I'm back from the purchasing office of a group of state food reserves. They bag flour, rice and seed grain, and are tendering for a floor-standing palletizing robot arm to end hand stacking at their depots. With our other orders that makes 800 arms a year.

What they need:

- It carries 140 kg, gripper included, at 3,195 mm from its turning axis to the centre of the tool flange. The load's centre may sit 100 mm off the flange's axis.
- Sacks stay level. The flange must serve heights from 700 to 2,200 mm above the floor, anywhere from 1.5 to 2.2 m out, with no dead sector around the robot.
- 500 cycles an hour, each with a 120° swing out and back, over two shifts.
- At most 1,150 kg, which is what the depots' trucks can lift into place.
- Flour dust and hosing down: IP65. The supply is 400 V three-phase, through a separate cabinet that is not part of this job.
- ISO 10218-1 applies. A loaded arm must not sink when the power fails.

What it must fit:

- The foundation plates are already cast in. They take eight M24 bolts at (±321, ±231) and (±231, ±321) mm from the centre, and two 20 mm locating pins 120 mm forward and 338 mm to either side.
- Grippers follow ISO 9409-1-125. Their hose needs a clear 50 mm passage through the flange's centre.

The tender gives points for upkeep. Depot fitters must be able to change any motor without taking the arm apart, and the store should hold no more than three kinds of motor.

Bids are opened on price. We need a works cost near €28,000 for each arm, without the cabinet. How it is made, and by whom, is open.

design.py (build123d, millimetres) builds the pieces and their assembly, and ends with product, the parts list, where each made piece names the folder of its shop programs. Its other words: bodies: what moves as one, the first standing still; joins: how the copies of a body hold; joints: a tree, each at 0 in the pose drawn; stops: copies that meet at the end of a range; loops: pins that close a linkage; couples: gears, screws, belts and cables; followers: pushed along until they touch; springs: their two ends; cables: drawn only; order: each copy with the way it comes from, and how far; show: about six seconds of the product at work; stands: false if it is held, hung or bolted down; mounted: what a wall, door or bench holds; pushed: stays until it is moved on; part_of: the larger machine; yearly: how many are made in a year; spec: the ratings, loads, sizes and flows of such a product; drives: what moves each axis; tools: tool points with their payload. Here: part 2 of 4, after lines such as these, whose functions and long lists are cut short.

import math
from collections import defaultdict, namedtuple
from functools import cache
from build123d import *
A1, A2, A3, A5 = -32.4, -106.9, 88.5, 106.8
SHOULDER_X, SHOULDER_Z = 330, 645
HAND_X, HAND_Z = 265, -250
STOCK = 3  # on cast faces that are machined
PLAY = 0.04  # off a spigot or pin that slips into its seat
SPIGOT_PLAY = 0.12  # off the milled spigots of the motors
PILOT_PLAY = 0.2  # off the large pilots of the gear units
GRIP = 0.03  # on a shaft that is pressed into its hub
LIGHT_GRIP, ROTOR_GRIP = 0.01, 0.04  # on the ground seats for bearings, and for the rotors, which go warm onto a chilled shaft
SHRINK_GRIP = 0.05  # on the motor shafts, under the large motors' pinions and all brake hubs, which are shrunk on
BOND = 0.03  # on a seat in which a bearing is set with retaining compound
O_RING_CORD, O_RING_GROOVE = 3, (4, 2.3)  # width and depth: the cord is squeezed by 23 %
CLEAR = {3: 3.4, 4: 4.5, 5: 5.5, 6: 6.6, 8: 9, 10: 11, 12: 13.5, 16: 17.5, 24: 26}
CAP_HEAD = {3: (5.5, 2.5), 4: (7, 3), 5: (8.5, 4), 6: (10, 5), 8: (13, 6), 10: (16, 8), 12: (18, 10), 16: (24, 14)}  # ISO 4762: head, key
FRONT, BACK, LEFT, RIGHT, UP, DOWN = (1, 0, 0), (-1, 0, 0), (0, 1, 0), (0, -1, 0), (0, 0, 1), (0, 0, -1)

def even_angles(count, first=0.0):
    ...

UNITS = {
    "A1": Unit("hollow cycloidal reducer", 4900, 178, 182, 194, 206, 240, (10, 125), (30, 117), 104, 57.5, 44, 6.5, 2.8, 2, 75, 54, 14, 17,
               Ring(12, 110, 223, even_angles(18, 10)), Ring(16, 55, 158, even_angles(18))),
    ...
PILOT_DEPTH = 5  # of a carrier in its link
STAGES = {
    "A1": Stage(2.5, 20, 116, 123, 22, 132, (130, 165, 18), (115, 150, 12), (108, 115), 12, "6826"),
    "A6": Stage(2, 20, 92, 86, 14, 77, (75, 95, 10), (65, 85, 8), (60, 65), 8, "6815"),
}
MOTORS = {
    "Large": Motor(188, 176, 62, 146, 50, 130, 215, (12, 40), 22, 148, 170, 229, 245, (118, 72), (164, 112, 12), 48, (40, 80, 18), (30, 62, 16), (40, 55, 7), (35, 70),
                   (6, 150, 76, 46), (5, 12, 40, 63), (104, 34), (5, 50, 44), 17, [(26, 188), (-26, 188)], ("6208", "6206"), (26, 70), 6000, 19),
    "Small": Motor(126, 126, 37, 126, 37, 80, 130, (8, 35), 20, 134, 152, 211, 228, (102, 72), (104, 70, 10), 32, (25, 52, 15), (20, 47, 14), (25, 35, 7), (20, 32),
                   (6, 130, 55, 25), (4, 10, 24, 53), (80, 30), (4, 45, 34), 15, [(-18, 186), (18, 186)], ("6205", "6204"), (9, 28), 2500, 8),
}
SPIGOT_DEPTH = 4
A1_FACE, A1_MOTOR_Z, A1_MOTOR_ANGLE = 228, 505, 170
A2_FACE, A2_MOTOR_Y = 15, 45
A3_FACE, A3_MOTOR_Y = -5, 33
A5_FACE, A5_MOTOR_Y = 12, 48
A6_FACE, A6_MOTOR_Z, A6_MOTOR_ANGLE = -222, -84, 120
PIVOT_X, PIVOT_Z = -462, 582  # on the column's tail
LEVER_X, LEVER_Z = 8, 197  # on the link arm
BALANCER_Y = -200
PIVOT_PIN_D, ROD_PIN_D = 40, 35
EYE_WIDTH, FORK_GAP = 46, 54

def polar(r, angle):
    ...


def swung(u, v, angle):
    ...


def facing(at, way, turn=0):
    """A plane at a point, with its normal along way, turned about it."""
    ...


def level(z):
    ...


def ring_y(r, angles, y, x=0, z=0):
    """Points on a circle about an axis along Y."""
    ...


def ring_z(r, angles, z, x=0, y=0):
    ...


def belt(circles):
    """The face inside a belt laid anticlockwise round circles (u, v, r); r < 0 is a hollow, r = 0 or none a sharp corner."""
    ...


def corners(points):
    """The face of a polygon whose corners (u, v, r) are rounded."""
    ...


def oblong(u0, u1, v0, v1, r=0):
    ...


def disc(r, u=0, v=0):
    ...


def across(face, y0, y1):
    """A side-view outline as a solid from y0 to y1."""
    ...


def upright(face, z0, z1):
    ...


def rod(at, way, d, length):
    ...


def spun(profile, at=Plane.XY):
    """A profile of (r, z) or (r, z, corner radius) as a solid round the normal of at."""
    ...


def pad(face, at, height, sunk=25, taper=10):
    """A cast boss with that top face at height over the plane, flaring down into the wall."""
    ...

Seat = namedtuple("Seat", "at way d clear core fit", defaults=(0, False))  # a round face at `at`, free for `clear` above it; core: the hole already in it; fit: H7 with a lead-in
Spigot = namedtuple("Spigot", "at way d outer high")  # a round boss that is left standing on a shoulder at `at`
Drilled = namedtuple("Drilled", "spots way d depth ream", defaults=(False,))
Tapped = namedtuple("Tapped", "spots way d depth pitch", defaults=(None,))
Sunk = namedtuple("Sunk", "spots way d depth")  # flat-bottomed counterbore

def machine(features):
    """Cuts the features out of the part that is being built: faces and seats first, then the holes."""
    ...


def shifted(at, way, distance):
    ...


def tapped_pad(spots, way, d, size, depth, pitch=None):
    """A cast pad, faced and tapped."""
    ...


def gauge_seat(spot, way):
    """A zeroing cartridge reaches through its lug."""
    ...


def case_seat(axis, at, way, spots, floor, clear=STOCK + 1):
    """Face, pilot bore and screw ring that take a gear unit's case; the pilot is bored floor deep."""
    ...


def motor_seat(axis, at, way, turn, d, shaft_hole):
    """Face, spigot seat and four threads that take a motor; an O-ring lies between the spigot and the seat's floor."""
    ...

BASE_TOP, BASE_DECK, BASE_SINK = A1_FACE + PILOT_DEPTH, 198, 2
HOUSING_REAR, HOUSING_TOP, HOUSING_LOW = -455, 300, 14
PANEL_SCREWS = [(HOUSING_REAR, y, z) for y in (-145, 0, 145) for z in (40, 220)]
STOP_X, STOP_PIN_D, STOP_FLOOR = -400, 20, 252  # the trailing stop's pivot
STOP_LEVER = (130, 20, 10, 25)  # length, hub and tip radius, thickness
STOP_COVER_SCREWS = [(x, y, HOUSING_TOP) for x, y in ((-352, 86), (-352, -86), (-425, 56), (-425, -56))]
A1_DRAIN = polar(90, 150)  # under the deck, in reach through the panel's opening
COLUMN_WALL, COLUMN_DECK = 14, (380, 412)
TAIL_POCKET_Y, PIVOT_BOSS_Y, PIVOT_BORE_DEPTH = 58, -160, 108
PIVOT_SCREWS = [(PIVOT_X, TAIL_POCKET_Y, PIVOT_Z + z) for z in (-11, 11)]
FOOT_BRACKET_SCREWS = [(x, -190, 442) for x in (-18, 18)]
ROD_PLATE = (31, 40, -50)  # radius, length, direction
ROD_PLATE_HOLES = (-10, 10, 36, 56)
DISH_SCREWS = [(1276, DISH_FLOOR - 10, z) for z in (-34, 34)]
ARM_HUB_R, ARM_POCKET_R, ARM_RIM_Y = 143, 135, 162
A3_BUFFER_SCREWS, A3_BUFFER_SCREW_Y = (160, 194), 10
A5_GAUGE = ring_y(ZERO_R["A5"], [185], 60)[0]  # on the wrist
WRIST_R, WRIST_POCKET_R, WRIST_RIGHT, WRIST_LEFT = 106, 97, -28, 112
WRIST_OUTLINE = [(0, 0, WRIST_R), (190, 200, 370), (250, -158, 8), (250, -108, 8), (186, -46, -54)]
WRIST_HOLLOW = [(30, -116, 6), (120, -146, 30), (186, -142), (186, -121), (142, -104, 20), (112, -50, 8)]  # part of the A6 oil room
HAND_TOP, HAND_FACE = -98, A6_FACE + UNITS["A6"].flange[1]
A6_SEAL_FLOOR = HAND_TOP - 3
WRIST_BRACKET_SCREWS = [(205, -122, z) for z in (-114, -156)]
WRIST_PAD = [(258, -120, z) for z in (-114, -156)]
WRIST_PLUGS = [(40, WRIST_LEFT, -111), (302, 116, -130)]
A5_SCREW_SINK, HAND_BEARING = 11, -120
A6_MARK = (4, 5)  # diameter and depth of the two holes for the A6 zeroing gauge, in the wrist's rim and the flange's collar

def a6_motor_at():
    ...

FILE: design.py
@cache
def wrist_casting():
    a6, motor, m = UNITS["A6"], a6_motor_at(), MOTORS["Small"]
    hand = facing((HAND_X, 0, 0), UP)
    with BuildPart() as web:
        add(across(belt(WRIST_OUTLINE), WRIST_RIGHT, WRIST_LEFT))
        fillet([e for e in web.edges() if e.bounding_box().size.Y < 1], 3)
    with BuildPart() as room:
        add(across(corners(WRIST_HOLLOW), WRIST_RIGHT + 15, WRIST_LEFT - 15))
        add([upright(disc(101, *motor[:2]), A6_MOTOR_Z - 26, 60), upright(disc(44, *motor[:2]), -170, 0)], mode=Mode.SUBTRACT)
    with BuildPart() as wrist:
        add(web.part)
        add(spun([(0, HAND_FACE - STOCK), (a6.rim + 1, HAND_FACE - STOCK), (a6.rim + 1, -150), (110, HAND_TOP, 12), (0, HAND_TOP)], hand))
        add([upright(Pos(*motor[:2]) * Rot(0, 0, A6_MOTOR_ANGLE) * oblong(-64, 64, -64, 64, 12), -110, A6_MOTOR_Z + STOCK), spun([(0, -156), (40, -156, 6), (45, -105), (0, -105)], facing((*motor[:2], 0), UP))])
        add([pad(oblong(-13, 13, -30, 30, 6), facing((a[0], a[1] + 10, (a[2] + b[2]) / 2), RIGHT), 10 + STOCK, 26, 3) for a, b in (WRIST_BRACKET_SCREWS, WRIST_PAD)])
        add([across(belt([(A5_GAUGE[0], A5_GAUGE[2], 17), (-97, -28, 4), (-101, 8, 4)]), 30, A5_GAUGE[1] + STOCK), pad(disc(14), facing(shifted(WRIST_PLUGS[1], RIGHT, 8), LEFT), 8 + STOCK, 10, 3)])
        add([across(disc(WRIST_POCKET_R), A5_MOTOR_Y + STOCK, 130), across(disc(99.5), -40, A5_FACE - PILOT_DEPTH - STOCK), across(disc(22), -10, 60), upright(disc(88, *motor[:2]), A6_MOTOR_Z + STOCK, 60)], mode=Mode.SUBTRACT)
        add([spun([(0, -180), (a6.body - STOCK, -180), (a6.body - STOCK, -119, 3), (35, -119), (35, -90), (0, -90)], hand), upright(disc(26, *motor[:2]), -143, -70), room.part], mode=Mode.SUBTRACT)
    return wrist.part


def wrist_features():
    a5, a6, stage = UNITS["A5"], UNITS["A6"], STAGES["A6"]
    screws = ring_y(a5.carrier_screws.r, a5.carrier_screws.angles, A5_MOTOR_Y)
    return [
        Seat((HAND_X, 0, HAND_BEARING + stage.bearing[2]), DOWN, stage.bearing[1] + BOND, stage.bearing[2] - 1, 70, True), Seat((HAND_X, 0, A6_SEAL_FLOOR), DOWN, stage.seal[1], 9, 70, True),
        Seat((0, A5_FACE - PILOT_DEPTH, 0), RIGHT, 186, STOCK + 1, 140), Seat((0, A5_FACE, 0), RIGHT, 2 * a5.lip, PILOT_DEPTH, 44, True),
        Sunk(screws, LEFT, 17.5, A5_SCREW_SINK), Drilled(screws, LEFT, CLEAR[10], A5_MOTOR_Y - A5_FACE + 2),
        *tapped_pad(WRIST_BRACKET_SCREWS, RIGHT, 70, 8, 14), *tapped_pad(WRIST_PAD, RIGHT, 70, 6, 9), *gauge_seat(A5_GAUGE, LEFT),
        Sunk([WRIST_PLUGS[0]], LEFT, 24, 3), Tapped([shifted(WRIST_PLUGS[0], RIGHT, 3)], LEFT, 16, 14, 1.5), *tapped_pad([WRIST_PLUGS[1]], LEFT, 34, 16, 14, 1.5), Drilled([WRIST_PLUGS[1]], LEFT, 10, 32),
        *case_seat("A6", (HAND_X, 0, HAND_FACE), DOWN, ring_z(a6.case_screws.r, a6.case_screws.angles, HAND_FACE, HAND_X), 14),
        Drilled([(HAND_X + a6.rim + 1, 0, HAND_FACE + 10)], FRONT, *A6_MARK, True),
        *motor_seat("A5", (0, A5_MOTOR_Y, 0), LEFT, 0, 180, 44), *motor_seat("A6", a6_motor_at(), UP, A6_MOTOR_ANGLE, 170, 52),
    ]


def make_wrist_frame():
    with BuildPart() as wrist:
        add(wrist_casting())
        machine(wrist_features())
    return wrist.part


# ================================================================ gears
BACKLASH = 0.12


@cache
def gear_face(module, teeth):
    """Involute teeth of 20 degrees with rounded roots; one tooth lies on +X."""
    pitch, pressure = module * teeth / 2, math.radians(20)
    base, tip, root = pitch * math.cos(pressure), pitch + module, pitch - 1.25 * module
    start = max(base, root + 0.4 * module)

    def flank(r):
        angle = math.acos(base / r)
        return math.degrees((math.pi * module / 2 - BACKLASH) / (2 * pitch) + math.tan(pressure) - pressure - math.tan(angle) + angle)
    blend = min(math.degrees(0.3 * module / root), 0.7 * (180 / teeth - flank(start)))
    half = [(root, flank(start) + blend), (root + 0.15 * module, flank(start) + 0.25 * blend), *((r, flank(r)) for r in (start + (tip - start) * t for t in (0, 0.5, 1)))]
    edges = []
    for a in even_angles(teeth):
        rise, fall = ([Vector(polar(r, a + way * b)) for r, b in half] for way in (-1, 1))
        edges += [Edge.make_spline(rise), Edge.make_line(rise[-1], fall[-1]), Edge.make_spline(fall[::-1]), Edge.make_line(fall[0], polar(root, a + 360 / teeth - half[0][1]))]
    return Face(Wire(edges))


def ring_profile(bore, outer, width, edge=0.4):
    """A plain ring with broken edges."""
    a, b = bore / 2, outer / 2
    if not edge:
        return [(a, 0), (b, 0), (b, width), (a, width)]
    return [(a + edge, 0), (b - edge, 0), (b, edge), (b, width - edge), (b - edge, width), (a + edge, width), (a, width - edge), (a, edge)]


def sleeve(bore, outer, z0, z1, edge=0.0):
    return spun(ring_profile(bore, outer, z1 - z0, edge), level(z0))


def stepped(steps, bore=0, edge=0.5):
    """The profile of a shaft from (diameter, from, to), with a lead-in on each shoulder."""
    profile = [(bore / 2, steps[0][1])]
    for k, (d, z0, z1) in enumerate(steps):
        before, after = (steps[j][0] if 0 <= j < len(steps) else 0 for j in (k - 1, k + 1))
        profile += [(d / 2 - edge, z0), (d / 2, z0 + edge)] if d > before + 2 * edge else [(d / 2, z0)]
        profile += [(d / 2, z1 - edge), (d / 2 - edge, z1)] if d > after + 2 * edge else [(d / 2, z1)]
    return profile + [(bore / 2, steps[-1][2])]


def turned(profile, features=()):
    with BuildPart() as part:
        with BuildSketch(Plane.XZ):
            add(corners(profile))
        revolve(axis=Axis.Z)
        machine(features)
    return part.part


def make_ring(bore, outer, width, edge=0.4):
    return turned(ring_profile(bore, outer, width, edge))


def make_inner_ring(sizes):
    bore, outside, width = sizes
    return make_ring(bore, bore + 0.32 * (outside - bore), width)


def make_outer_ring(sizes):
    bore, outside, width = sizes
    return make_ring(bore + 0.32 * (outside - bore) + 0.1, outside, width)


# ================================================================ the parts of a bought cycloidal unit
RUN = 0.05  # between parts that turn in each other
DRAIN_RING_R = 9.5
NOTCH = (34, 216, 42)  # in the A1 case: width, inner radius, height
FINGER_SCREW_R = 228


def layers(u):
    """Where the carrier's plate ends, the two discs lie and the hold flange begins."""
    plate, thick = round(0.36 * u.height), round(0.14 * u.height)
    return plate, [plate + 1, plate + thick + 1.5], thick, plate + 2 * thick + 2.5


def crank_circle(u):
    return u.module * (u.sun + u.planet) / 2


def eccentric_r(u):
    return round(1.45 * u.crank)


def main_bearings(u):
    """Lower edge of each main bearing, and their width."""
    plate, _, _, hold = layers(u)
    width = round(0.17 * u.height) - 1
    return (plate - width, hold), width


def oil_seal_z(u):
    return u.case[0] + 0.5, min(u.case[0] + 10, main_bearings(u)[0][0] - 1)


def o_rings(u):
    """Mean radius and height of the ring on the carrier's face, and of the one round the case's pilot."""
    inner = u.carrier_screws.r - u.carrier_screws.size - 2.5 if u.carrier_screws.r > 50 else u.carrier_screws.r + 24.5
    return (inner, O_RING_GROOVE[1] / 2), (u.body - 1, u.flange[1] + 4)


def finger_thread():
    return Tapped([(FINGER_SCREW_R, 0, UNITS["A1"].flange[0] + NOTCH[2])], DOWN, 10, 22)


def make_gear_case(axis):
    u = UNITS[axis]
    plate, _, _, hold = layers(u)
    (low, top), (f0, f1), body, (groove, depth) = u.case, u.flange, u.body - PILOT_PLAY / 2, O_RING_GROOVE
    ring_z0 = o_rings(u)[1][1] - groove / 2
    with BuildPart() as case:
        add(spun([(u.race, low), (body - 1, low), (body, low + 1), (body, f0), (u.rim - 1, f0), (u.rim, f0 + 1), (u.rim, f1 - 1), (u.rim - 1, f1), (body, f1),
                  (body, ring_z0), (u.body - depth, ring_z0), (u.body - depth, ring_z0 + groove), (body, ring_z0 + groove), (body, top - 0.5), (body - 0.5, top),
                  (u.race, top), (u.race, hold), (u.journal + 1, hold), (u.journal + 1, plate), (u.race, plate)]))
        add([upright(disc(u.pin_r, *polar(u.journal, a)), plate + 1, hold - 1) for a in even_angles(u.pins)])
        machine([Drilled(ring_z(u.case_screws.r, u.case_screws.angles, f1), UP, CLEAR[u.case_screws.size], f1 - f0 + 0.1)])
        if axis == "A1":
            width, inner, high = NOTCH
            add([upright(Rot(0, 0, a) * oblong(inner, u.rim + 10, -width / 2, width / 2, 5), f0 - 1, f0 + high) for a in even_angles(18)], mode=Mode.SUBTRACT)
            machine([finger_thread()])
    return case.part


def make_carrier(axis):
    u = UNITS[axis]
    plate, _, _, hold = layers(u)
    lip, journal, shoulder = u.lip - PILOT_PLAY / 2, u.journal - RUN, main_bearings(u)[0][0]
    (ring, _), (groove, depth), screws = o_rings(u)[0], O_RING_GROOVE, u.carrier_screws
    with BuildPart() as carrier:
        add(spun([(u.bore, 0), (ring - groove / 2, 0), (ring - groove / 2, depth), (ring + groove / 2, depth), (ring + groove / 2, 0), (lip - 0.5, 0), (lip, 0.5),
                  (lip, shoulder), (journal, shoulder), (journal, plate), (u.bore, plate)]))
        add([upright(disc(eccentric_r(u) - u.throw - 0.7, *polar(crank_circle(u), a)), plate - 1, hold) for a in even_angles(3, 60)])
        add([upright(disc(u.crank + RUN, *polar(crank_circle(u), a)), plate - u.crank, plate + 1) for a in even_angles(3)], mode=Mode.SUBTRACT)
        add([rod(spot, UP, screws.size, carrier_thread(axis)) for spot in ring_z(screws.r, screws.angles, 0)], mode=Mode.SUBTRACT)
        if axis == "A1":
            machine([Sunk([(*A1_DRAIN, 0)], DOWN, 2 * DRAIN_RING_R + O_RING_CORD, depth), Drilled([(*A1_DRAIN, 0)], DOWN, 10, plate + 1)])
    return carrier.part


def carrier_grip(axis):
    """From the carrier's face to the heads of its screws."""
    return {"A1": A1_FACE - BASE_DECK - BASE_SINK, "A2": A2_MOTOR_Y - A2_FACE, "A3": A3_MOTOR_Y - A3_FACE, "A5": A5_MOTOR_Y - A5_SCREW_SINK - A5_FACE, "A6": FLANGE_GRIP}[axis]


def carrier_thread(axis):
    return UNITS[axis].carrier_screws.length - carrier_grip(axis) + 3.5


def make_hold_flange(axis):
    u = UNITS[axis]
    hold, (_, upper), width = layers(u)[3], *main_bearings(u)
    journal, lip = u.journal - RUN, u.lip - PILOT_PLAY / 2
    bore = STAGES[axis].bearing[0] / 2 + RUN if axis in STAGES else u.bore
    with BuildPart() as flange:
        add(spun([(bore, hold), (journal, hold), (journal, upper + width), (lip, upper + width), (lip, u.height), (bore, u.height)]))
        add([upright(disc(u.crank + RUN, *polar(crank_circle(u), a)), hold - 1, u.height + 1) for a in even_angles(3)], mode=Mode.SUBTRACT)
    return flange.part


def make_cycloid_disc(axis):
    """One lobe fewer than there are pins; three holes take the eccentrics, three let the carrier's posts through."""
    u = UNITS[axis]
    n, count, points = u.pins, 10 * (u.pins - 1), []
    for t in (2 * math.pi * k / count for k in range(count)):
        path = Vector(u.journal * math.cos(t) - u.throw * math.cos(n * t), u.journal * math.sin(t) - u.throw * math.sin(n * t))
        normal = Vector(u.journal * math.cos(t) - n * u.throw * math.cos(n * t), u.journal * math.sin(t) - n * u.throw * math.sin(n * t)).normalized()
        points.append(path - normal * (u.pin_r + 0.25))
    lobes = [Edge.make_spline((points + points[:1])[k:k + 11]) for k in range(0, count, 10)]
    with BuildPart() as plate:
        with BuildSketch():
            add(Face(Wire(lobes)))
            Circle(u.bore + u.throw + 1, mode=Mode.SUBTRACT)
            with PolarLocations(crank_circle(u), 6):
                Circle(eccentric_r(u) + RUN, mode=Mode.SUBTRACT)
        extrude(amount=layers(u)[2])
    return plate.part


def make_crankshaft(axis):
    u = UNITS[axis]
    plate, discs, thick, hold = layers(u)
    with BuildPart() as crank:
        add(upright(disc(u.crank), plate - u.crank + 0.1, u.height + 3))
        add([upright(disc(eccentric_r(u), way * u.throw), z, z + thick) for way, z in zip((1, -1), discs)])
        add(upright(gear_face(u.module, u.planet), u.height + 2, u.height + 2 + u.face))
    return crank.part


def sun_bearing_z(axis):
    return COLUMN_DECK[0] - A1_FACE if axis == "A1" else HAND_BEARING - A6_FACE


def tube_seal_z(axis):
    return COLUMN_DECK[1] - A1_FACE if axis == "A1" else A6_SEAL_FLOOR - A6_FACE


def make_sun_gear(axis):
    """The hollow units' input: a toothed tube round the cable guard."""
    u, s, top = UNITS[axis], STAGES[axis], sun_bearing_z(axis)
    with BuildPart() as sun:
        add(spun(stepped([(s.bearing[0], u.height - 12, s.low), (s.seat + GRIP, s.low, top), (s.bearing[0] + LIGHT_GRIP, top, top + s.bearing[2] - 1)], s.tube[1] + 2)))
        add(upright(gear_face(u.module, u.sun) - disc(s.bearing[0] / 2 - 1), u.height + 1, s.low))
        add(upright(oblong(s.seat / 2 - 2, s.seat, -s.key / 2, s.key / 2), s.low + 1, s.low + s.width - 1), mode=Mode.SUBTRACT)
    return sun.part


def make_key(axis):
    s = STAGES[axis]
    with BuildPart() as key:
        Box(4.5, s.key - 0.02, s.width - 2.1, align=(Align.MIN, Align.CENTER, Align.MIN))
    return key.part


def make_o_ring(r):
    with BuildPart() as ring:
        Torus(r, O_RING_CORD / 2)
    return ring.part


def make_shaft_seal(bore, outer, width):
    a, b = bore / 2, outer / 2 + 0.1
    heel, leg, rim = (a + share * (b - a) for share in (0.1, 0.45, 0.75))
    lip = a - max(0.125 * (b - a), 0.75)  # lip and rim are drawn as they stand before they are fitted
    return turned([(heel, 0), (b, 0), (b, width - 0.5), (b - 0.5, width), (rim, width), (rim, 2), (leg, 2), (leg, width - 1), (heel, width - 1), (lip, width - 2.5), (heel, 2)])


def make_main_bearing(axis):
    u = UNITS[axis]
    return make_ring(2 * u.journal, 2 * u.race, main_bearings(u)[1] - RUN)


def make_output_seal(axis):
    u = UNITS[axis]
    low, top = oil_seal_z(u)
    return make_shaft_seal(2 * u.lip, 2 * u.race, top - low)


def make_tube_seal(axis):
    return make_shaft_seal(*STAGES[axis].seal)


def make_face_ring(axis):
    return make_o_ring(o_rings(UNITS[axis])[0][0])


def make_pilot_ring(axis):
    return make_o_ring(o_rings(UNITS[axis])[1][0])


# ================================================================ gears and tubes that the maker cuts
Pinion = namedtuple("Pinion", "motor module teeth shank teeth_from teeth_to")
PINIONS = {
    "A1 pinion": Pinion("Large", STAGES["A1"].module, STAGES["A1"].pinion, 36, -151, -130),
    "Main pinion": Pinion("Large", UNITS["A2"].module, UNITS["A2"].sun, 22, -158, -138),
    "A5 pinion": Pinion("Small", UNITS["A5"].module, UNITS["A5"].sun, 18, -116, -102),
    "A6 pinion": Pinion("Small", STAGES["A6"].module, STAGES["A6"].pinion, 30, -54, -37),
}
PINION_OF = {"A1": "A1 pinion", "A2": "Main pinion", "A3": "Main pinion", "A5": "A5 pinion", "A6": "A6 pinion"}
PINION_HUB = {"Large": (48, -10, 10, 45, -55), "Small": (32, -8, 6, 25, -42)}  # diameter, mouth; diameter, length and height of the cross pin, or of the screw that pulls a small one onto its taper
TAPER_TIP = 6.6  # radius of the small shaft's end
KEYWAY_DEPTH = 2.7


def taper_r(z):
    """The taper between a small motor's shaft and its pinion; it is steep enough to come loose without its screw."""
    (d, stub), mouth = MOTORS["Small"].stub, PINION_HUB["Small"][1]
    return d / 2 - (d / 2 - TAPER_TIP) * (mouth - z) / (stub + mouth)


def pinion_profile(name):
    p = PINIONS[name]
    (hub, mouth, *_), (bore, stub) = PINION_HUB[p.motor], MOTORS[p.motor].stub
    hub_end = max(-stub - 12, p.teeth_to)
    steps = [(p.module * (p.teeth + 2), p.teeth_from, p.teeth_to)] + [(p.shank, p.teeth_to, hub_end)] * (hub_end > p.teeth_to) + [(hub, hub_end, mouth)]
    outside = stepped(steps, edge=0.3)[:-1]
    if p.motor == "Small":
        screw, _, seat = PINION_HUB["Small"][2:]
        hole, head = CLEAR[screw] / 2, CAP_HEAD[screw][0] / 2 + 0.5
        return [(head, p.teeth_from), *outside[1:], (taper_r(mouth), mouth), (taper_r(-stub - 2), -stub - 2), (hole, -stub - 2), (hole, seat), (head, seat)]
    return outside + [(bore / 2 + 0.5, mouth), (bore / 2, mouth - 0.5), (bore / 2, -stub - 2), (bore / 2 - 1, -stub - 3), (0, -stub - 3)]


def cross_hole(size, d):
    _, _, pin, _, z = PINION_HUB[size]
    return Drilled([(d / 2, 0, z)], FRONT, pin, d + 1, True)


def make_pinion(name):
    p = PINIONS[name]
    with BuildPart() as pinion:
        add(spun(pinion_profile(name)))
        add(upright(disc(60) - gear_face(p.module, p.teeth), p.teeth_from - 1, p.teeth_to), mode=Mode.SUBTRACT)
        if p.motor == "Large":
            machine([cross_hole(p.motor, PINION_HUB[p.motor][0])])
    return pinion.part


def centre_gear_profile(axis):
    s = STAGES[axis]
    bore, tip = s.seat / 2, s.module * (s.wheel + 2) / 2
    return [(bore + 0.5, 0), (tip, 0), (tip, s.width), (bore + 0.5, s.width), (bore, s.width - 0.5), (bore, 0.5)]

def make_centre_gear(axis):
    s = STAGES[axis]
    with BuildPart() as wheel:
        extrude(gear_face(s.module, s.wheel), amount=s.width)
        add(spun([(0, 0), *centre_gear_profile(axis)[:1], *centre_gear_profile(axis)[:2:-1], (0, s.width)]), mode=Mode.SUBTRACT)
        add(upright(oblong(0, s.seat / 2 + KEYWAY_DEPTH, -s.key / 2, s.key / 2), -1, s.width + 1), mode=Mode.SUBTRACT)
    return wheel.part


GUARD_TUBE_Z = {"A1": (0, 196), "A6": (-4, HAND_TOP - A6_FACE)}


def guard_tube_rounds(axis):
    """Both are ground: the seat that is pressed into the carrier, and the track of the seal in the housing."""
    outer, (z0, z1), seat = STAGES[axis].tube[1], GUARD_TUBE_Z[axis], layers(UNITS[axis])[0]
    return [(outer + GRIP, z0 + 1, seat), (outer - PLAY, seat, z1 - 1.5)]


def guard_tube_profile(axis):
    (a, b), (z0, z1) = (d / 2 for d in STAGES[axis].tube), GUARD_TUBE_Z[axis]
    return [(a + 1, z0), (b - 0.5, z0), *((d / 2, z) for d, *span in guard_tube_rounds(axis) for z in span), (b - 0.6, z1), (a + 1, z1), (a, z1 - 1), (a, z0 + 1)]


def make_guard_tube(axis):
    return turned(guard_tube_profile(axis))


# ================================================================ tool flange: ISO 9409-1-125, with eleven M10 threads and the 10 H7 pin hole
FLANGE_D, FLANGE_COLLAR, FLANGE_CIRCLE, FLANGE_PILOT = 160, (186, 19), 125, (80, 8)
FLANGE_THICK, FLANGE_GRIP = A6_FACE - HAND_Z, 10


def flange_profile():
    (collar, step), (pilot, deep), (bore, tube), top = FLANGE_COLLAR, FLANGE_PILOT, STAGES["A6"].tube, FLANGE_THICK
    seat = (tube + GRIP + PLAY) / 2
    return [(pilot / 2 + 1, 0), (FLANGE_D / 2 - 1, 0), (FLANGE_D / 2, 1), (FLANGE_D / 2, step), (collar / 2 - 2, step), (collar / 2, step + 2), (collar / 2, top - 0.5), (collar / 2 - 0.5, top),
            (seat + 0.5, top), (seat, top - 0.5), (seat, top - 5), (bore / 2, top - 5), (bore / 2, deep), (pilot / 2, deep), (pilot / 2, 1)]


def flange_features():
    screws = UNITS["A6"].carrier_screws
    spots, (pin, *threads) = ring_z(screws.r, screws.angles, 0), ring_z(FLANGE_CIRCLE / 2, even_angles(12), 0)
    return [Sunk(spots, DOWN, 17.5, FLANGE_THICK - FLANGE_GRIP), Drilled(spots, DOWN, CLEAR[10], FLANGE_THICK + 1), Tapped(threads, DOWN, 10, 16), Drilled([pin], DOWN, 10, 14, True),
            Drilled([(FLANGE_COLLAR[0] / 2, 0, 24.25)], FRONT, *A6_MARK, True)]


def make_tool_flange():
    return turned(flange_profile(), flange_features())


# ================================================================ servomotors; flange sealant closes the joints of their housings
SPIGOT_IN, COVER_WALL, SOCKET_PAD, TIE_SINK, WINDING_GAP = 3, 4, 6, 12, 3
SOCKET_THREAD, PLUG_THREAD = (20, 1.5, 8), (23, 1, 8)
SOCKET_HEIGHT, SOCKET_REACH, PLUG_LENGTH = 17, 30, 62


def notched_square(side_length, notch, inset=0, r=8):
    """A motor's section: a square whose corners give way to the mounting screws."""
    a, b = side_length / 2 - inset, notch - inset
    quarter = [(a, b, max(6 - inset, 2)), (b, b, r + inset), (b, a, max(6 - inset, 2))]
    return corners([(*swung(u, v, turn), radius) for turn in even_angles(4) for u, v, radius in quarter])


def mirrored(x, y, z):
    return [(sx * x, sy * y, z) for sx, sy in ((1, 1), (-1, 1), (-1, -1), (1, -1))]


def stack(levels):
    """A milled piece from its levels (outline, from, to)."""
    for face, z0, z1 in levels:
        extrude(level(z0) * face, amount=z1 - z0, dir=UP)


def motor_flange_levels(size):
    m = MOTORS[size]
    a, c = m.flange / 2, m.flange / 2 - (12 if size == "Large" else 9)
    plate = corners([(*swung(u, v, turn), 6) for turn in even_angles(4) for u, v in ((a, c), (c, a))])
    return [(disc((m.spigot - SPIGOT_PLAY) / 2), -SPIGOT_DEPTH, 0), (plate, 0, m.plate), (disc((m.stator[0] - SPIGOT_PLAY) / 2), m.plate, m.plate + SPIGOT_IN)]


def motor_flange_features(size):
    m = MOTORS[size]
    top, (_, outside, width), (tie, length, x, y) = m.plate + SPIGOT_IN, m.front, m.tie
    return [Seat((0, 0, top - width), UP, outside + BOND, width, 0, True), Seat((0, 0, top - width - 1), UP, outside - 10, 2), Seat((0, 0, -SPIGOT_DEPTH - 0.5), UP, m.seal[1], top - width + SPIGOT_DEPTH - 0.5, 0, True),
            Drilled(ring_z(m.circle / 2, even_angles(4, 45), m.plate), UP, CLEAR[m.screw[0]], m.plate + 0.5), Tapped(mirrored(x, y, m.plate), UP, tie, m.plate - (m.shield - TIE_SINK - length) + 2)]


def make_motor_flange(size):
    with BuildPart() as flange:
        stack(motor_flange_levels(size))
        machine(motor_flange_features(size))
    return flange.part


def motor_housing_section(size, stock=0):
    m = MOTORS[size]
    tie, _, x, y = m.tie
    return notched_square(m.body, m.notch) - [disc(m.stator[0] / 2 - stock), *(disc(CLEAR[tie] / 2 + 0.2, u, v) for u, v, _ in mirrored(x, y, 0))]


def motor_housing_bore(size):
    m = MOTORS[size]
    r = m.stator[0] / 2
    return [(r + 0.5, m.plate), (r, m.plate + 1.2), (r, m.stack - 1.2), (r + 0.5, m.stack)]


def make_motor_housing(size):
    m = MOTORS[size]
    with BuildPart() as housing:
        extrude(level(m.plate) * motor_housing_section(size), amount=m.stack - m.plate, dir=UP)
        add(spun([(0, m.plate), *motor_housing_bore(size), (0, m.stack)]), mode=Mode.SUBTRACT)
    return housing.part


def motor_shield_levels(size):
    m = MOTORS[size]
    return [(disc((m.stator[0] - SPIGOT_PLAY) / 2), m.stack - SPIGOT_IN, m.stack), (notched_square(m.body, m.notch), m.stack, m.shield)]


def lead_hole_x(size):
    return MOTORS[size].stator[0] / 2 - (14 if size == "Large" else 10)


def motor_shield_features(size):
    m = MOTORS[size]
    low, (_, outside, width), (tie, _, x, y), (screw, _, u, v), (brake, long, r) = m.stack - SPIGOT_IN, m.rear, m.tie, m.cover_screw, m.brake_screw
    thick = m.shield - low
    return [Seat((0, 0, low + width), DOWN, outside + BOND, width, 0, True), Seat((0, 0, m.shield + 0.5), DOWN, outside - 10, thick - width + 1),
            Sunk(mirrored(x, y, m.shield), UP, CAP_HEAD[tie][0] + 1, TIE_SINK), Drilled(mirrored(x, y, m.shield), UP, CLEAR[tie], m.shield - m.stack + 0.5),
            Tapped(mirrored(u, v, m.shield), UP, screw, 2 * screw + 1.5), Tapped(ring_z(r, even_angles(3, 60), m.shield), UP, brake, long - m.brake[1] - 1.5),
            Drilled([(lead_hole_x(size), 0, m.shield)], UP, 8, thick + 0.5)]


def make_motor_shield(size):
    with BuildPart() as shield:
        stack(motor_shield_levels(size))
        machine(motor_shield_features(size))
    return shield.part


def cover_sockets(size):
    m = MOTORS[size]
    return [(m.cover / 2 + SOCKET_PAD, y, z) for y, z in m.sockets]


@cache
def motor_cover_outside(size):
    m = MOTORS[size]
    high, half = m.cap - m.shield, max(abs(y) for y, _ in m.sockets) + 16
    with BuildPart() as cover:
        extrude(level(m.shield) * notched_square(m.cover, m.cover_notch), amount=high, dir=UP, taper=1)
        extrude(level(m.shield) * oblong(m.cover / 2 - 3, m.cover / 2 + SOCKET_PAD + 1.5, -half, half, 2), amount=high - 6, dir=UP, taper=1)
        add(spun([(0, m.cap - 1), (m.cone[0] / 2, m.cap - 1), (m.cone[0] / 2 - 0.3, m.cap + 3), (m.cone[1] / 2, m.length, 4), (0, m.length)]))
    return cover.part


@cache
def motor_cover_inside(size):
    m = MOTORS[size]
    high, half = m.cap - m.shield, max(abs(y) for y, _ in m.sockets) + 12.5
    with BuildPart() as room:
        extrude(level(m.shield) * notched_square(m.cover, m.cover_notch, COVER_WALL), amount=high - COVER_WALL, dir=UP, taper=1)
        extrude(level(m.shield) * oblong(m.cover / 2 - 12, m.cover / 2 + SOCKET_PAD - 4.5, -half, half, 2), amount=high - 6 - COVER_WALL, dir=UP, taper=1)
        add(spun([(0, m.cap - 6), (m.cone[0] / 2 - 5, m.cap - 6), (m.cone[0] / 2 - 5.3, m.cap + 1), (m.cone[1] / 2 - 1, m.length - COVER_WALL, 3), (0, m.length - COVER_WALL)]))
    return room.part


def motor_cover_features(size):
    m = MOTORS[size]
    (screw, _, u, v), (d, pitch, length) = m.cover_screw, SOCKET_THREAD
    return [Drilled(mirrored(u, v, m.cap), UP, CLEAR[screw], COVER_WALL + 1), *(Seat(spot, FRONT, 28, 3) for spot in cover_sockets(size)), Tapped(cover_sockets(size), FRONT, d, length + 3, pitch)]


def make_motor_cover(size):
    with BuildPart() as cover:
        add(motor_cover_outside(size))
        add(motor_cover_inside(size), mode=Mode.SUBTRACT)
        machine(motor_cover_features(size))
    return cover.part


def standoff_sizes(size):
    """Thread and length of the four posts that carry the cover's screws."""
    m = MOTORS[size]
    return m.cover_screw[0], m.cap - COVER_WALL - m.shield


def make_standoff(size):
    d, length = standoff_sizes(size)
    with BuildPart() as post:
        extrude(hexagon(d + 3), amount=length, dir=UP)
        add(rod((0, 0, 0), DOWN, d, 2 * d))
        add(rod((0, 0, length), DOWN, d, 2 * d), mode=Mode.SUBTRACT)
    return post.part


def brake_seat(m):
    return m.rear[0] - 3


def motor_shaft_steps(size):
    m = MOTORS[size]
    front, rear, brake = m.plate + SPIGOT_IN, m.stack - SPIGOT_IN, m.shield + m.brake[1]
    return [(m.stub[0] + SHRINK_GRIP, -m.stub[1], -5), (m.front[0] + LIGHT_GRIP, -5, front), (m.shaft + ROTOR_GRIP, front, rear - 4), (m.rear[0] + 6, rear - 4, rear), (m.rear[0] + LIGHT_GRIP, rear, m.shield + 2),
            (brake_seat(m) + SHRINK_GRIP, m.shield + 2, brake + 3), (m.resolver + GRIP, brake + 3, brake + 20)]


def motor_shaft_profile(size):
    profile, (d, stub), mouth = stepped(motor_shaft_steps(size)), MOTORS[size].stub, PINION_HUB[size][1]
    if size == "Small":
        profile[1:4] = [(taper_r(-stub), -stub), (taper_r(mouth), mouth), (d / 2, -5)]
    return profile


def motor_shaft_features(size):
    d, stub = MOTORS[size].stub
    return [Tapped([(0, 0, -stub)], DOWN, PINION_HUB[size][2], 18) if size == "Small" else cross_hole(size, d + SHRINK_GRIP)]


def make_motor_shaft(size):
    return turned(motor_shaft_profile(size), motor_shaft_features(size))


def magnet_span(m):
    end = SPIGOT_IN + WINDING_GAP + m.stator[2]
    return m.plate + end, m.stack - end


def make_stator(size):
    """A stack of insulated 0.35 laminations with twelve teeth, and its winding heads."""
    m = MOTORS[size]
    (z0, z1), outer, bore, head = magnet_span(m), m.stator[0] / 2 - PLAY / 2, m.stator[1] / 2, m.stator[2]
    with BuildPart() as stator:
        add(sleeve(2 * bore, 2 * outer, z0, z1, 0.5))
        add([upright(Rot(0, 0, a) * oblong(bore - 2, bore + 3, -1.5, 1.5), z0 - 1, z1 + 1) for a in even_angles(12)], mode=Mode.SUBTRACT)
        add([spun([(bore + 4, z), (outer - 4, z), (outer - 4, z + way * head, 3), (bore + 4, z + way * head, 3)]) for z, way in ((z0, -1), (z1, 1))])
    return stator.part


def make_rotor(size):
    """A sleeve with eight magnets."""
    m = MOTORS[size]
    (z0, z1), r = magnet_span(m), m.stator[1] / 2 - 0.8
    with BuildPart() as rotor:
        add(sleeve(m.shaft, 2 * r, z0, z1, 0.5))
        add([upright(Rot(0, 0, a) * oblong(r - 4, r + 2, -2, 2), z0 - 1, z1 + 1) for a in even_angles(8)], mode=Mode.SUBTRACT)
    return rotor.part


def brake_screw_holes(m, z, depth):
    return Drilled(ring_z(m.brake_screw[2], even_angles(3, 60), z), UP, CLEAR[m.brake_screw[0]], depth)


def make_brake_magnet(size):
    m = MOTORS[size]
    (d, high), hub, lining = m.brake, brake_seat(m) / 2 + 6.2, m.brake_screw[2] - 5
    with BuildPart() as brake:
        add(spun([(hub + 5, 0), (d / 2, 0), (d / 2, high - 1), (d / 2 - 1, high), (hub, high), (hub, 11), (lining + 0.3, 11), (lining + 0.3, 4), (hub + 5, 4)]))
        machine([brake_screw_holes(m, high, high + 1)])
    return brake.part


def make_brake_disc(size):
    m = MOTORS[size]
    bore, lining = brake_seat(m) / 2, m.brake_screw[2] - 5
    return turned([(bore, 2), (bore + 6, 2), (bore + 6, 4.2), (lining, 4.2), (lining, 10.8), (bore + 6, 10.8), (bore + 6, 22), (bore, 22)])


def make_resolver_stator(size):
    m = MOTORS[size]
    with BuildPart() as stator:
        add(spun([(16.3, 0), (m.brake[0] / 2, 0), (m.brake[0] / 2, 3), (26, 3), (26, 20), (16.3, 20)]))
        machine([brake_screw_holes(m, 3, 4)])
    return stator.part


def make_resolver_rotor(size):
    return turned(stepped([(32, 3, 19)], MOTORS[size].resolver))


def make_motor_seal(size):
    return make_shaft_seal(*MOTORS[size].seal)


def motor_ring_r(size):
    return (MOTORS[size].spigot - O_RING_CORD) / 2


def make_motor_ring(size):
    return make_o_ring(motor_ring_r(size))


def make_motor_socket():
    """An angled M23 receptacle; it is swivelled to suit the cable."""
    d, _, length = SOCKET_THREAD
    with BuildPart() as socket:
        add(spun([(0, -length), (d / 2, -length), (d / 2, 0), (13.5, 0), (13.5, 31, 9), (0, 31)]))
        add([rod((0, 0, SOCKET_HEIGHT), FRONT, 25, SOCKET_REACH), rod((0, 0, SOCKET_HEIGHT), FRONT, PLUG_THREAD[0], SOCKET_REACH + PLUG_THREAD[2])])
    return socket.part


def make_motor_plug():
    d, _, length = PLUG_THREAD
    with BuildPart() as plug:
        add(spun([(d / 2, 0), (13, 0), (14, 1), (14, 17), (12.5, 18), (12.5, 20), (13.2, 21), (13.2, 44), (11, 46), (11, 48), (12, 49), (12, PLUG_LENGTH - 3), (9.5, PLUG_LENGTH), (0, PLUG_LENGTH),
                  (0, length + 1), (d / 2, length + 1)]))
    return plug.part


# ================================================================ counterbalance; z runs along the cylinder from its rear pivot, y outward
BARREL_BORE, BARREL_D, BARREL_Z = 60, 80, (75, 452)
ROD_D, ROD_THREAD, GLAND_THREAD = 36, (24, 2), (64, 2)
BORE_LEAD_IN = (1, 20)  # for the seals: depth and angle
REAR_EYE_R, REAR_EYE_HALF, REAR_STOP = 60, 32, 105
PIVOT_BEARING, ROD_BEARING = (PIVOT_PIN_D, 68, 38), (ROD_PIN_D, 62, 36)
ROD_EYE_R, ROD_NECK = 44, (46, 78)
PISTON_LENGTH, PISTON_FACE = 60, 429  # its face lies this far behind the rod's pin
GLAND_NOSE, PORT_Z = 398, 414
MANIFOLD_Z, MANIFOLD_D, MANIFOLD_ARM, MANIFOLD_SIDE = (390, 438), 106, 92, 60
ACCUMULATOR_PORT, ACCUMULATOR_TILT = (73, 386), 30
MANIFOLD_ARMS = ring_z(1, (-8, 154), 0)  # upper, lower
MANIFOLD_BOSSES = ring_z(1, (36, 96), 0)  # for the gauge and the filling valve
ACCUMULATOR_D, ACCUMULATOR_LENGTH = 114, 158
BELLOWS_D, BELLOWS_FOLDS = 118, 5
EYE_COVER_SCREWS = [(x, REAR_EYE_HALF, 0) for x in (-46, 46)]
BREATHER = (46, 0, 58)  # on top of the rear eye; it vents the room behind the piston


def rod_pin_at(a2):
    """The rod's pin in the column's frame."""
    return (Pos(SHOULDER_X, BALANCER_Y, SHOULDER_Z) * Rot(0, a2, 0) * Pos(LEVER_X, 0, LEVER_Z)).position


def balancer_length(a2):
    return (rod_pin_at(a2) - Vector(PIVOT_X, BALANCER_Y, PIVOT_Z)).length


@cache
def cylinder_eye_casting():
    with BuildPart() as eye:
        add(spun([(26, -REAR_EYE_HALF), (REAR_EYE_R, -REAR_EYE_HALF, 6), (REAR_EYE_R, REAR_EYE_HALF + STOCK, 6), (26, REAR_EYE_HALF + STOCK)], facing((0, 0, 0), LEFT)))
        add(spun([(0, 38), (28, 38), (BARREL_D / 2, 60, 10), (BARREL_D / 2, BARREL_Z[0] + 2), (BARREL_BORE / 2 + 2, BARREL_Z[0] + 2), (BARREL_BORE / 2 + 2, REAR_STOP + 2), (0, REAR_STOP + 2)]))
        add(pad(disc(9), facing(BREATHER, FRONT), 0, 16, 5))
    return eye.part


def cylinder_eye_features():
    _, outside, width = PIVOT_BEARING
    return [Seat((0, REAR_EYE_HALF, 0), LEFT, 2 * REAR_EYE_R - 4, 10, 50), Seat((0, -width / 2, 0), LEFT, outside + BOND, REAR_EYE_HALF + width / 2, 50, True),
            Seat((0, -REAR_EYE_HALF - 1, 0), LEFT, outside - 10, 16, 50), Tapped(EYE_COVER_SCREWS, LEFT, 8, 15),
            Seat((0, 0, REAR_STOP), UP, BARREL_D, 3), Spigot((0, 0, BARREL_Z[0]), UP, BARREL_BORE - 0.2, BARREL_D + 4, REAR_STOP - BARREL_Z[0] + 1),
            Drilled([(0, 0, REAR_STOP)], UP, 6, REAR_STOP - BREATHER[2] + 3), Tapped([BREATHER], FRONT, 10, 10, 1), Drilled([BREATHER], FRONT, 5, BREATHER[0])]


def make_cylinder_eye():
    with BuildPart() as eye:
        add(cylinder_eye_casting())
        machine(cylinder_eye_features())
    return eye.part


def barrel_profile(bore=BARREL_BORE):
    (z0, z1), a, b, thread = BARREL_Z, bore / 2, BARREL_D / 2, GLAND_THREAD[0] / 2
    mouth, slope = BARREL_BORE / 2 + BORE_LEAD_IN[0], math.tan(math.radians(BORE_LEAD_IN[1]))
    return [(a, z0), (b - 3, z0), (b, z0 + 3), (b, z1 - 1), (b - 1, z1), (thread, z1), (thread, z1 - 19), (thread + 0.2, z1 - 19), (thread + 0.2, z1 - 23), (mouth, z1 - 23),
            (a, z1 - 23 - (mouth - a) / slope)]


def barrel_features():
    return [Drilled([shifted((0, 0, PORT_Z), way, BARREL_D / 2)], way, 8, 14) for way in (*MANIFOLD_ARMS, *MANIFOLD_BOSSES)]


def make_cylinder_barrel():
    return turned(barrel_profile(), barrel_features())


def accumulator_port(arm):
    (u, v), (reach, z) = polar(1, ACCUMULATOR_TILT), ACCUMULATOR_PORT
    return shifted((0, 0, z), arm, reach), shifted((0, 0, -u), arm, v)


@cache
def manifold_casting():
    z0, z1 = MANIFOLD_Z
    with BuildPart() as manifold:
        add(spun([(0, z0), (MANIFOLD_D / 2, z0, 6), (MANIFOLD_D / 2, z1 + STOCK, 6), (0, z1 + STOCK)]))
        add([*(rod((0, 0, PORT_Z), arm, 36, MANIFOLD_ARM) for arm in MANIFOLD_ARMS), *(rod((0, 0, PORT_Z), boss, 30, MANIFOLD_SIDE) for boss in MANIFOLD_BOSSES)])
        add([rod(at, -Vector(way), 40, 42) for at, way in map(accumulator_port, MANIFOLD_ARMS)])
        add(upright(disc(BARREL_D / 2 - STOCK), z0 - 20, z1 + 20), mode=Mode.SUBTRACT)
    return manifold.part


def manifold_features():
    """The ports' threads are sealed and locked with anaerobic sealant."""
    z0, z1 = MANIFOLD_Z
    ports = [*((arm, MANIFOLD_ARM, 15) for arm in MANIFOLD_ARMS), *((boss, MANIFOLD_SIDE, 12.5) for boss in MANIFOLD_BOSSES)]
    sides = [(shifted((0, 0, PORT_Z), way, reach), way, reach, depth) for way, reach, depth in ports]
    return [Seat((0, 0, z1), UP, MANIFOLD_D - 2, STOCK + 1, 70), Seat((0, 0, z0 - 1), UP, BARREL_D + 0.2, z1 - z0 + 1, 70, True),
            *(f for at, way, reach, depth in sides for f in (Tapped([at], way, 14, depth, 1.5), Drilled([at], way, 8, reach - 36))),
            *(f for at, way in map(accumulator_port, MANIFOLD_ARMS) for f in (Tapped([at], way, 18, 14.5, 1.5), Drilled([at], way, 7, 33)))]


def make_manifold():
    with BuildPart() as manifold:
        add(manifold_casting())
        machine(manifold_features())
    return manifold.part


GLAND_HEAD, GLAND_COLLAR_Z, GLAND_RING_Z, ROD_SEAL_Z = (72, 466), 418, 423, 446
GLAND_RING_R = BARREL_BORE / 2 - 1
PISTON_SEAL, ROD_SEAL = (50, BARREL_BORE, 8), (ROD_D, 44, 6.3)  # housings of the polyurethane U-cups, whose lips face the oil: inside, outside, width
SEAL_PLAY = 0.4  # along their housings
PISTON_THREAD = 37
ROD_THREADS = [(1 - PISTON_FACE - PISTON_THREAD, -PISTON_FACE - 4), (4 - ROD_NECK[1], 28 - ROD_NECK[1])]


def gland_profile():
    (head, end), top, a, b, thread = GLAND_HEAD, BARREL_Z[1], ROD_D / 2, BARREL_BORE / 2 - 0.05, GLAND_THREAD[0] / 2
    floor, half = ROD_SEAL[1] / 2, ROD_SEAL[2] / 2
    return [(a + 0.5, GLAND_NOSE), (23, GLAND_NOSE), (23, GLAND_COLLAR_Z), (b - 0.5, GLAND_COLLAR_Z), (b, GLAND_COLLAR_Z + 1),
            (b, GLAND_RING_Z - 2), (b - 2.25, GLAND_RING_Z - 2), (b - 2.25, GLAND_RING_Z + 2), (b, GLAND_RING_Z + 2),
            (b, top - 18), (thread - 1, top - 18), (thread, top - 17), (thread, top - 4), (b, top - 4), (b, top), (head / 2, top), (head / 2, end - 1), (head / 2 - 1, end), (a + 0.6, end), (a, end - 1.5),
            (a, ROD_SEAL_Z + half), (floor, ROD_SEAL_Z + half), (floor, ROD_SEAL_Z - half), (a, ROD_SEAL_Z - half), (a, GLAND_NOSE + 0.5)]


def gland_features():
    return [Drilled(ring_z(27, (0, 180), GLAND_HEAD[1]), UP, 6, 7)]  # for a face spanner


def make_gland():
    return turned(gland_profile(), gland_features())


def piston_profile():
    """Its thread is blind, so that no oil gets past the ring."""
    a, b, middle, core = ROD_THREAD[0] / 2, BARREL_BORE / 2 - 0.04, -PISTON_LENGTH / 2, (ROD_THREAD[0] - ROD_THREAD[1]) / 2
    floor, half = PISTON_SEAL[0] / 2, PISTON_SEAL[2] / 2
    return [(0, -PISTON_LENGTH), (b - 1, -PISTON_LENGTH), (b, 1 - PISTON_LENGTH), (b, middle - half), (floor, middle - half), (floor, middle + half), (b, middle + half), (b, -1), (b - 1, 0), (a, 0),
            (a, -PISTON_THREAD), (core, -PISTON_THREAD), (core, -PISTON_THREAD - 9), (0, -PISTON_THREAD - 9)]


def make_piston():
    return turned(piston_profile())


def make_u_cup(inside, outside, width):
    """It lies in the middle of its housing, with the lips toward +z; they are drawn as they stand before it is fitted."""
    a, b, heel, tip, spread = inside / 2, outside / 2, (SEAL_PLAY - width) / 2, (width - SEAL_PLAY) / 2, 0.08 * (outside - inside) / 2
    middle, lip = (a + b) / 2, 0.3 * (b - a)
    return turned([(a + 0.1, heel), (b - 0.1, heel), (b - 0.1, 0), (b + spread, tip - 0.8), (b, tip), (b - lip, tip), (middle + 0.4, 0), (middle - 0.4, 0), (a + lip, tip), (a, tip),
                   (a - spread, tip - 0.8), (a + 0.1, 0)])


def rod_steps():
    """z = 0 at the rod's pin."""
    thread, relief, neck = ROD_THREAD[0], ROD_THREAD[0] - 3, -ROD_NECK[1]
    rear, front = ROD_THREADS
    return [(thread, *rear), (relief, rear[1], -PISTON_FACE), (ROD_D - 0.06, -PISTON_FACE, neck), (relief, neck, front[0]), (thread, *front)]


def rod_profile():
    return stepped(rod_steps(), edge=1)


def make_piston_rod():
    return turned(rod_profile())


@cache
def rod_eye_casting():
    (neck, long), half = ROD_NECK, EYE_WIDTH / 2
    with BuildPart() as eye:
        add(spun([(24, -half), (ROD_EYE_R, -half, 4), (ROD_EYE_R, half + 2, 4), (24, half + 2)], facing((0, 0, 0), LEFT)))
        add(spun([(0, -long - 2), (neck / 2 - 1, -long - 2), (neck / 2 - 1, -33), (0, -33)]))
    return eye.part


def rod_eye_features():
    (_, outside, width), half, end = ROD_BEARING, EYE_WIDTH / 2, (0, 0, -ROD_NECK[1])
    return [Seat((0, half, 0), LEFT, 2 * ROD_EYE_R - 2, 3, 46), Seat((0, -width / 2, 0), LEFT, outside + BOND, half + width / 2, 46, True), Seat((0, -half - 1, 0), LEFT, outside - 8, 8, 46),
            Seat(end, DOWN, ROD_NECK[0] + 4, 3), Tapped([end], DOWN, ROD_THREAD[0], 31.5, ROD_THREAD[1])]


def make_rod_eye():
    with BuildPart() as eye:
        add(rod_eye_casting())
        machine(rod_eye_features())
    return eye.part


PIVOT_PIN_LENGTH = PIVOT_BOSS_Y + PIVOT_BORE_DEPTH - 1 - BALANCER_Y + PIVOT_BEARING[2] / 2
ROD_PIN_LENGTH = 126
PIVOT_PIN_SHANK, ROD_PIN_SHANK = (PIVOT_PIN_D - 0.02, -PIVOT_PIN_LENGTH, 0), (ROD_PIN_D - 0.02, -ROD_PIN_LENGTH, 0)
PIVOT_SPACER = (PIVOT_PIN_D + 0.2, 48, PIVOT_BOSS_Y - BALANCER_Y - PIVOT_BEARING[2] / 2)
ROD_SPACER = (ROD_PIN_D + 0.2, 43, (FORK_GAP - ROD_BEARING[2]) / 2 - 0.05)


def pivot_pin_profile():
    return stepped([PIVOT_PIN_SHANK, (48, 0, 7)], edge=1)


def pivot_pin_features():
    return [Tapped([(0, z - PIVOT_Z, -PIVOT_PIN_LENGTH) for _, _, z in PIVOT_SCREWS], DOWN, 10, 22)]


def rod_pin_profile():
    return stepped([ROD_PIN_SHANK], edge=1)


def rod_pin_features():
    return [Tapped([(s, 0, 0) for s in ROD_PLATE_HOLES[:2]], UP, 6, 13)]


def make_pivot_pin():
    return turned(pivot_pin_profile(), pivot_pin_features())


def make_rod_pin():
    return turned(rod_pin_profile(), rod_pin_features())


def make_pivot_spacer():
    return make_ring(*PIVOT_SPACER)


def make_rod_spacer():
    return make_ring(*ROD_SPACER)


def make_accumulator_shell():
    r, top = ACCUMULATOR_D / 2, ACCUMULATOR_LENGTH
    with BuildPart() as shell:
        add(spun([(4, -12), (9, -12), (9, 0), (17, 0), (17, 18), (r, 24, 42), (r, 82), (r - 1, 84), (r, 86), (r, top - 6, 42), (15, top), (15, top + 14, 3), (0, top + 14),
                  (0, top - 6), (r - 5, top - 12, 38), (r - 5, 92), (r - 3, 92), (r - 3, 86), (r - 5, 86), (r - 5, 30, 38), (4, 24)]))
        extrude(hexagon(36) - disc(10), amount=12, dir=UP)
    return shell.part


def make_diaphragm():
    r = ACCUMULATOR_D / 2 - 5
    return turned([(0, 56), (30, 58, 22), (r - 5, 86), (r + 2, 86), (r + 2, 92), (r - 7, 92), (28, 61, 20), (0, 59)])


GAUGE_FACE = facing((0, 20, 30), (0, 0.34, 0.94))


def make_pressure_gauge():
    with BuildPart() as gauge:
        add([rod((0, 0, -10), UP, 14, 10), rod((0, 0, 0), UP, 20, 22)])
        extrude(hexagon(22), amount=12, dir=UP)
        add(spun([(0, -14), (30, -14), (33, -10), (33, 4), (36, 5), (36, 11), (31, 12), (31, 6), (0, 6)], GAUGE_FACE))
    return gauge.part


def make_gauge_dial():
    with BuildPart() as dial:
        Cylinder(30.9, 1, align=(Align.CENTER, Align.CENTER, Align.MIN))
        Hole(1)
        add([upright(Rot(0, 0, a) * oblong(23, 29, -0.5, 0.5), 0.6, 2) for a in range(-45, 226, 27)], mode=Mode.SUBTRACT)
    return dial.part


def make_gauge_glass():
    return turned([(0, 0), (30.95, 0), (30.95, 2), (0, 2)])


def make_gauge_pointer():
    with BuildPart() as pointer:
        extrude(belt([(-7, 0, 2.5), (24, 0, 0.5)]), amount=1)
        add(rod((0, 0, 0), DOWN, 2, 1))
    return pointer.part


def bellows_length():
    return balancer_length(A2) - ROD_NECK[1] + 16 - BARREL_Z[1]


def make_bellows():
    length, big, small = bellows_length(), GLAND_HEAD[0] / 2 - 0.2, ROD_NECK[0] / 2 - 1.2
    step = (length - 30) / BELLOWS_FOLDS
    crests = [BELLOWS_D / 2 - less for less in (0, 0, 0, 6, 14)]
    folds = [point for k, r in enumerate(crests) for point in ((r, 15 + step * (k + 0.35)), (r, 15 + step * (k + 0.65)), (r - 22, 15 + step * (k + 1)))][:-1]
    line = [(big + 2, 0), (big + 2, 15), *folds, (small + 2, length - 15), (small + 2, length)]
    return turned(line + [(r - 2, z) for r, z in line[::-1]])


def make_band_clamp(d):
    with BuildPart() as band:
        add(sleeve(d, d + 2, 0, 9))
        add(upright(oblong(-8, 8, d / 2 + 0.5, d / 2 + 7, 2), 0, 9))
    return band.part


# ================================================================ stops: they lie just beyond the ranges; at A2 -5 the piston is 2 short of the gland, which is the forward stop
FINGER_REACH, FINGER_WIDTH, FINGER_THICK = 313, 44, 17
A2_BUFFER_SIZE, A2_BUFFER_FLOOR = (44, 28), 12
A3_BUFFER_Y, A3_BUFFER_FLAT = (-34, 20), 156


def finger_levels():
    (width, inner, high), rim = NOTCH, UNITS["A1"].rim + 1
    a, b = width / 2 - 0.2, FINGER_WIDTH / 2
    blade = corners([(inner + 0.3, -a, 6), (rim, -a, 12), (rim + 14, -b, 12), (FINGER_REACH, -b, 4), (FINGER_REACH, b, 4), (rim + 14, b, 12), (rim, a, 12), (inner + 0.3, a, 6)])
    return [(blade, 0, FINGER_THICK), (oblong(inner + 0.3, rim - 2, -a, a, 6), FINGER_THICK, high)]


def finger_features():
    return [Drilled([(FINGER_SCREW_R, 0, NOTCH[2])], UP, CLEAR[10], NOTCH[2] + 0.5)]


def stop_lever_levels():
    length, hub, tip, thick = STOP_LEVER
    return [(belt([(0, 0, hub), (length, 0, tip)]), 0, thick)]


def stop_lever_features():
    return [Drilled([(0, 0, STOP_LEVER[3])], UP, STOP_PIN_D, STOP_LEVER[3] + 2, True)]


def stop_pin_profile():
    top = STOP_LEVER[3] + 0.3
    return stepped([(STOP_PIN_D - 0.05, -22, top), (30, top, HOUSING_TOP - STOP_FLOOR - 0.2)], edge=1)


def a2_buffer_profile():
    d, high = A2_BUFFER_SIZE
    return [(4.5, 0), (d / 2, 0), (d / 2, high - 2), (d / 2 - 2, high), (7.5, high), (7.5, A2_BUFFER_FLOOR), (4.5, A2_BUFFER_FLOOR)]


def a3_buffer_levels():
    first, last = A3_BUFFER_SCREWS
    flat = [[swung(A3_BUFFER_FLAT, way * 11, a) for way in (-1, 1)] for a in (first, last)]
    outline = corners([polar(130, first - 7), (*flat[0][0], 3), (*flat[0][1], 10), (*polar(162, 170), 10), (*polar(195, 176), 6), (*polar(195, 181), 6), (*swung(A3_BUFFER_FLAT, -21, last), 10),
                       (*flat[1][1], 3), polar(130, last + 7)])
    return [((outline - disc(ARM_HUB_R)).face(), -A3_BUFFER_Y[1], -A3_BUFFER_Y[0])]


def a3_buffer_features():
    return [Drilled(ring_z(160, [a], -A3_BUFFER_SCREW_Y), ring_z(1, [a], 0)[0], CLEAR[10], 20) for a in A3_BUFFER_SCREWS]


def milled(levels, features):
    with BuildPart() as piece:
        stack(levels)
        machine(features)
    return piece.part


def make_stop_finger():
    return milled(finger_levels(), finger_features())


def make_stop_lever():
    return milled(stop_lever_levels(), stop_lever_features())


def make_stop_pin():
    return turned(stop_pin_profile())


def make_a2_buffer():
    return turned(a2_buffer_profile())


def make_a3_buffer():
    return milled(a3_buffer_levels(), a3_buffer_features())


# ================================================================ sheet: brackets and covers
PLATE, PANEL, COVER = 6.35, 4.76, 3.04  # stock thicknesses
Flat = namedtuple("Flat", "outline thick holes threads")  # holes: outlines that are cut; threads: (u, v, size)
MOTOR_INLET, DATA_INLET, PANEL_EARTH = (-30, -10), (100, -10), (100, 45)  # on the connector panel
PANEL_BOX = (-104, 118, -38, 20, 50)  # sides and depth of the box behind it; the earth stud stands outside
PANEL_GLANDS = {1: (-70, 1), 2: (-30, 1), 3: (-50, -21), 7: (10, 1), 8: (-10, -21)}  # by the motor cables' places in the bundle
INLET_SCREWS = mirrored(65, 17.5, 0)
BEND_R, ANGLE_WIDTH, ANGLE_HEEL, ANGLE_TOE, ANGLE_HOLES = 7, 56, 42, 14, 32
ANGLE_LEGS = {"Long bracket": 100, "Short bracket": 56, "Tail bracket": 150}  # the last holds the bundle clear of the lower accumulator's swing

@cache
def flats():
    clear = CLEAR[8] / 2
    mid = sum(p[2] for p in PANEL_SCREWS) / len(PANEL_SCREWS)
    return {
        "Connector panel": Flat(oblong(-160, 160, -103, 103, 10), PANEL, [*(disc(3.3, y, z - mid) for _, y, z in PANEL_SCREWS), Pos(*MOTOR_INLET) * oblong(-54, 54, -18, 18, 3), disc(clear, *PANEL_EARTH)],
                                [*((MOTOR_INLET[0] + u, MOTOR_INLET[1] + v, 4) for u, v, _ in INLET_SCREWS), (*DATA_INLET, 20)]),
        "Stop cover": Flat(corners([(-438, -66, 8), (-350, -102, 8), (-338, -102, 6), (-338, 102, 6), (-350, 102, 8), (-438, 66, 8)]), COVER, [disc(clear, x, y) for x, y, _ in STOP_COVER_SCREWS], []),
        "Eye cover": Flat(disc(56), COVER, [disc(clear, x, 0) for x, _, _ in EYE_COVER_SCREWS], []),
        "Rod pin plate": Flat(belt([(0, 0, ROD_PLATE[0]), (ROD_PLATE[1], 0, ROD_PLATE[0])]), PANEL, [disc(3.3, s, 0) for s in ROD_PLATE_HOLES], []),
        "Foot bracket": Flat(corners([(-32, 14, 6), (-32, -14, 6), (-16, -60, 20), (-16, -102, 6), (16, -102, 6), (16, -60, 20), (32, -14, 6), (32, 14, 6)]), PLATE,
                             [disc(clear, x, 0) for x, _, _ in FOOT_BRACKET_SCREWS], [(0, -86, 6)]),
        "Dish bracket": Flat(corners([(14, -48, 8), (14, 48, 8), (-16, 48, 8), (-40, 36, 8), (-40, -14, 8), (-16, -48, 8)]), PLATE, [disc(clear, 0, z) for _, _, z in DISH_SCREWS], [(-26, 24, 6)]),
        "Wrist bracket": Flat(corners([(13, -34, 6), (13, 34, 6), (-20, 34, 6), (-28, 44, 6), (-62, 44, 6), (-62, 2, 6), (-30, -34, 6)]), PLATE, [disc(clear, 0, v) for v in (-21, 21)], [(-45, 28, 6)]),
    }


def flat_threads(flat):
    return [Tapped([(u, v, flat.thick)], UP, size, flat.thick + 1, 1.5 if size > 16 else None) for u, v, size in flat.threads]


def make_flat(name):
    flat = flats()[name]
    with BuildPart() as piece:
        with BuildSketch():
            add(flat.outline)
            add(flat.holes, mode=Mode.SUBTRACT)
        extrude(amount=flat.thick)
        machine(flat_threads(flat))
    return piece.part


def panel_box_features():
    return [Tapped([(*spot, -PANEL_BOX[-1]) for spot in spots], DOWN, d, PANEL + 1, 1.5) for spots, d in ((PANEL_GLANDS.values(), 20), ([DATA_INLET], 16))]


def make_panel_box():
    """Welded from sheet; its rim is welded to the connector panel all round."""
    u0, u1, v0, v1, deep = PANEL_BOX
    with BuildPart() as box:
        add(upright(oblong(u0, u1, v0, v1, 8), -deep, 0))
        add(upright(oblong(u0 + PANEL, u1 - PANEL, v0 + PANEL, v1 - PANEL, 8 - PANEL), PANEL - deep, 1), mode=Mode.SUBTRACT)
        machine(panel_box_features())
    return box.part


def angle_thread(name):
    return Tapped([(0, ANGLE_HEEL, ANGLE_LEGS[name] - ANGLE_TOE)], LEFT, 6, PLATE + 1)
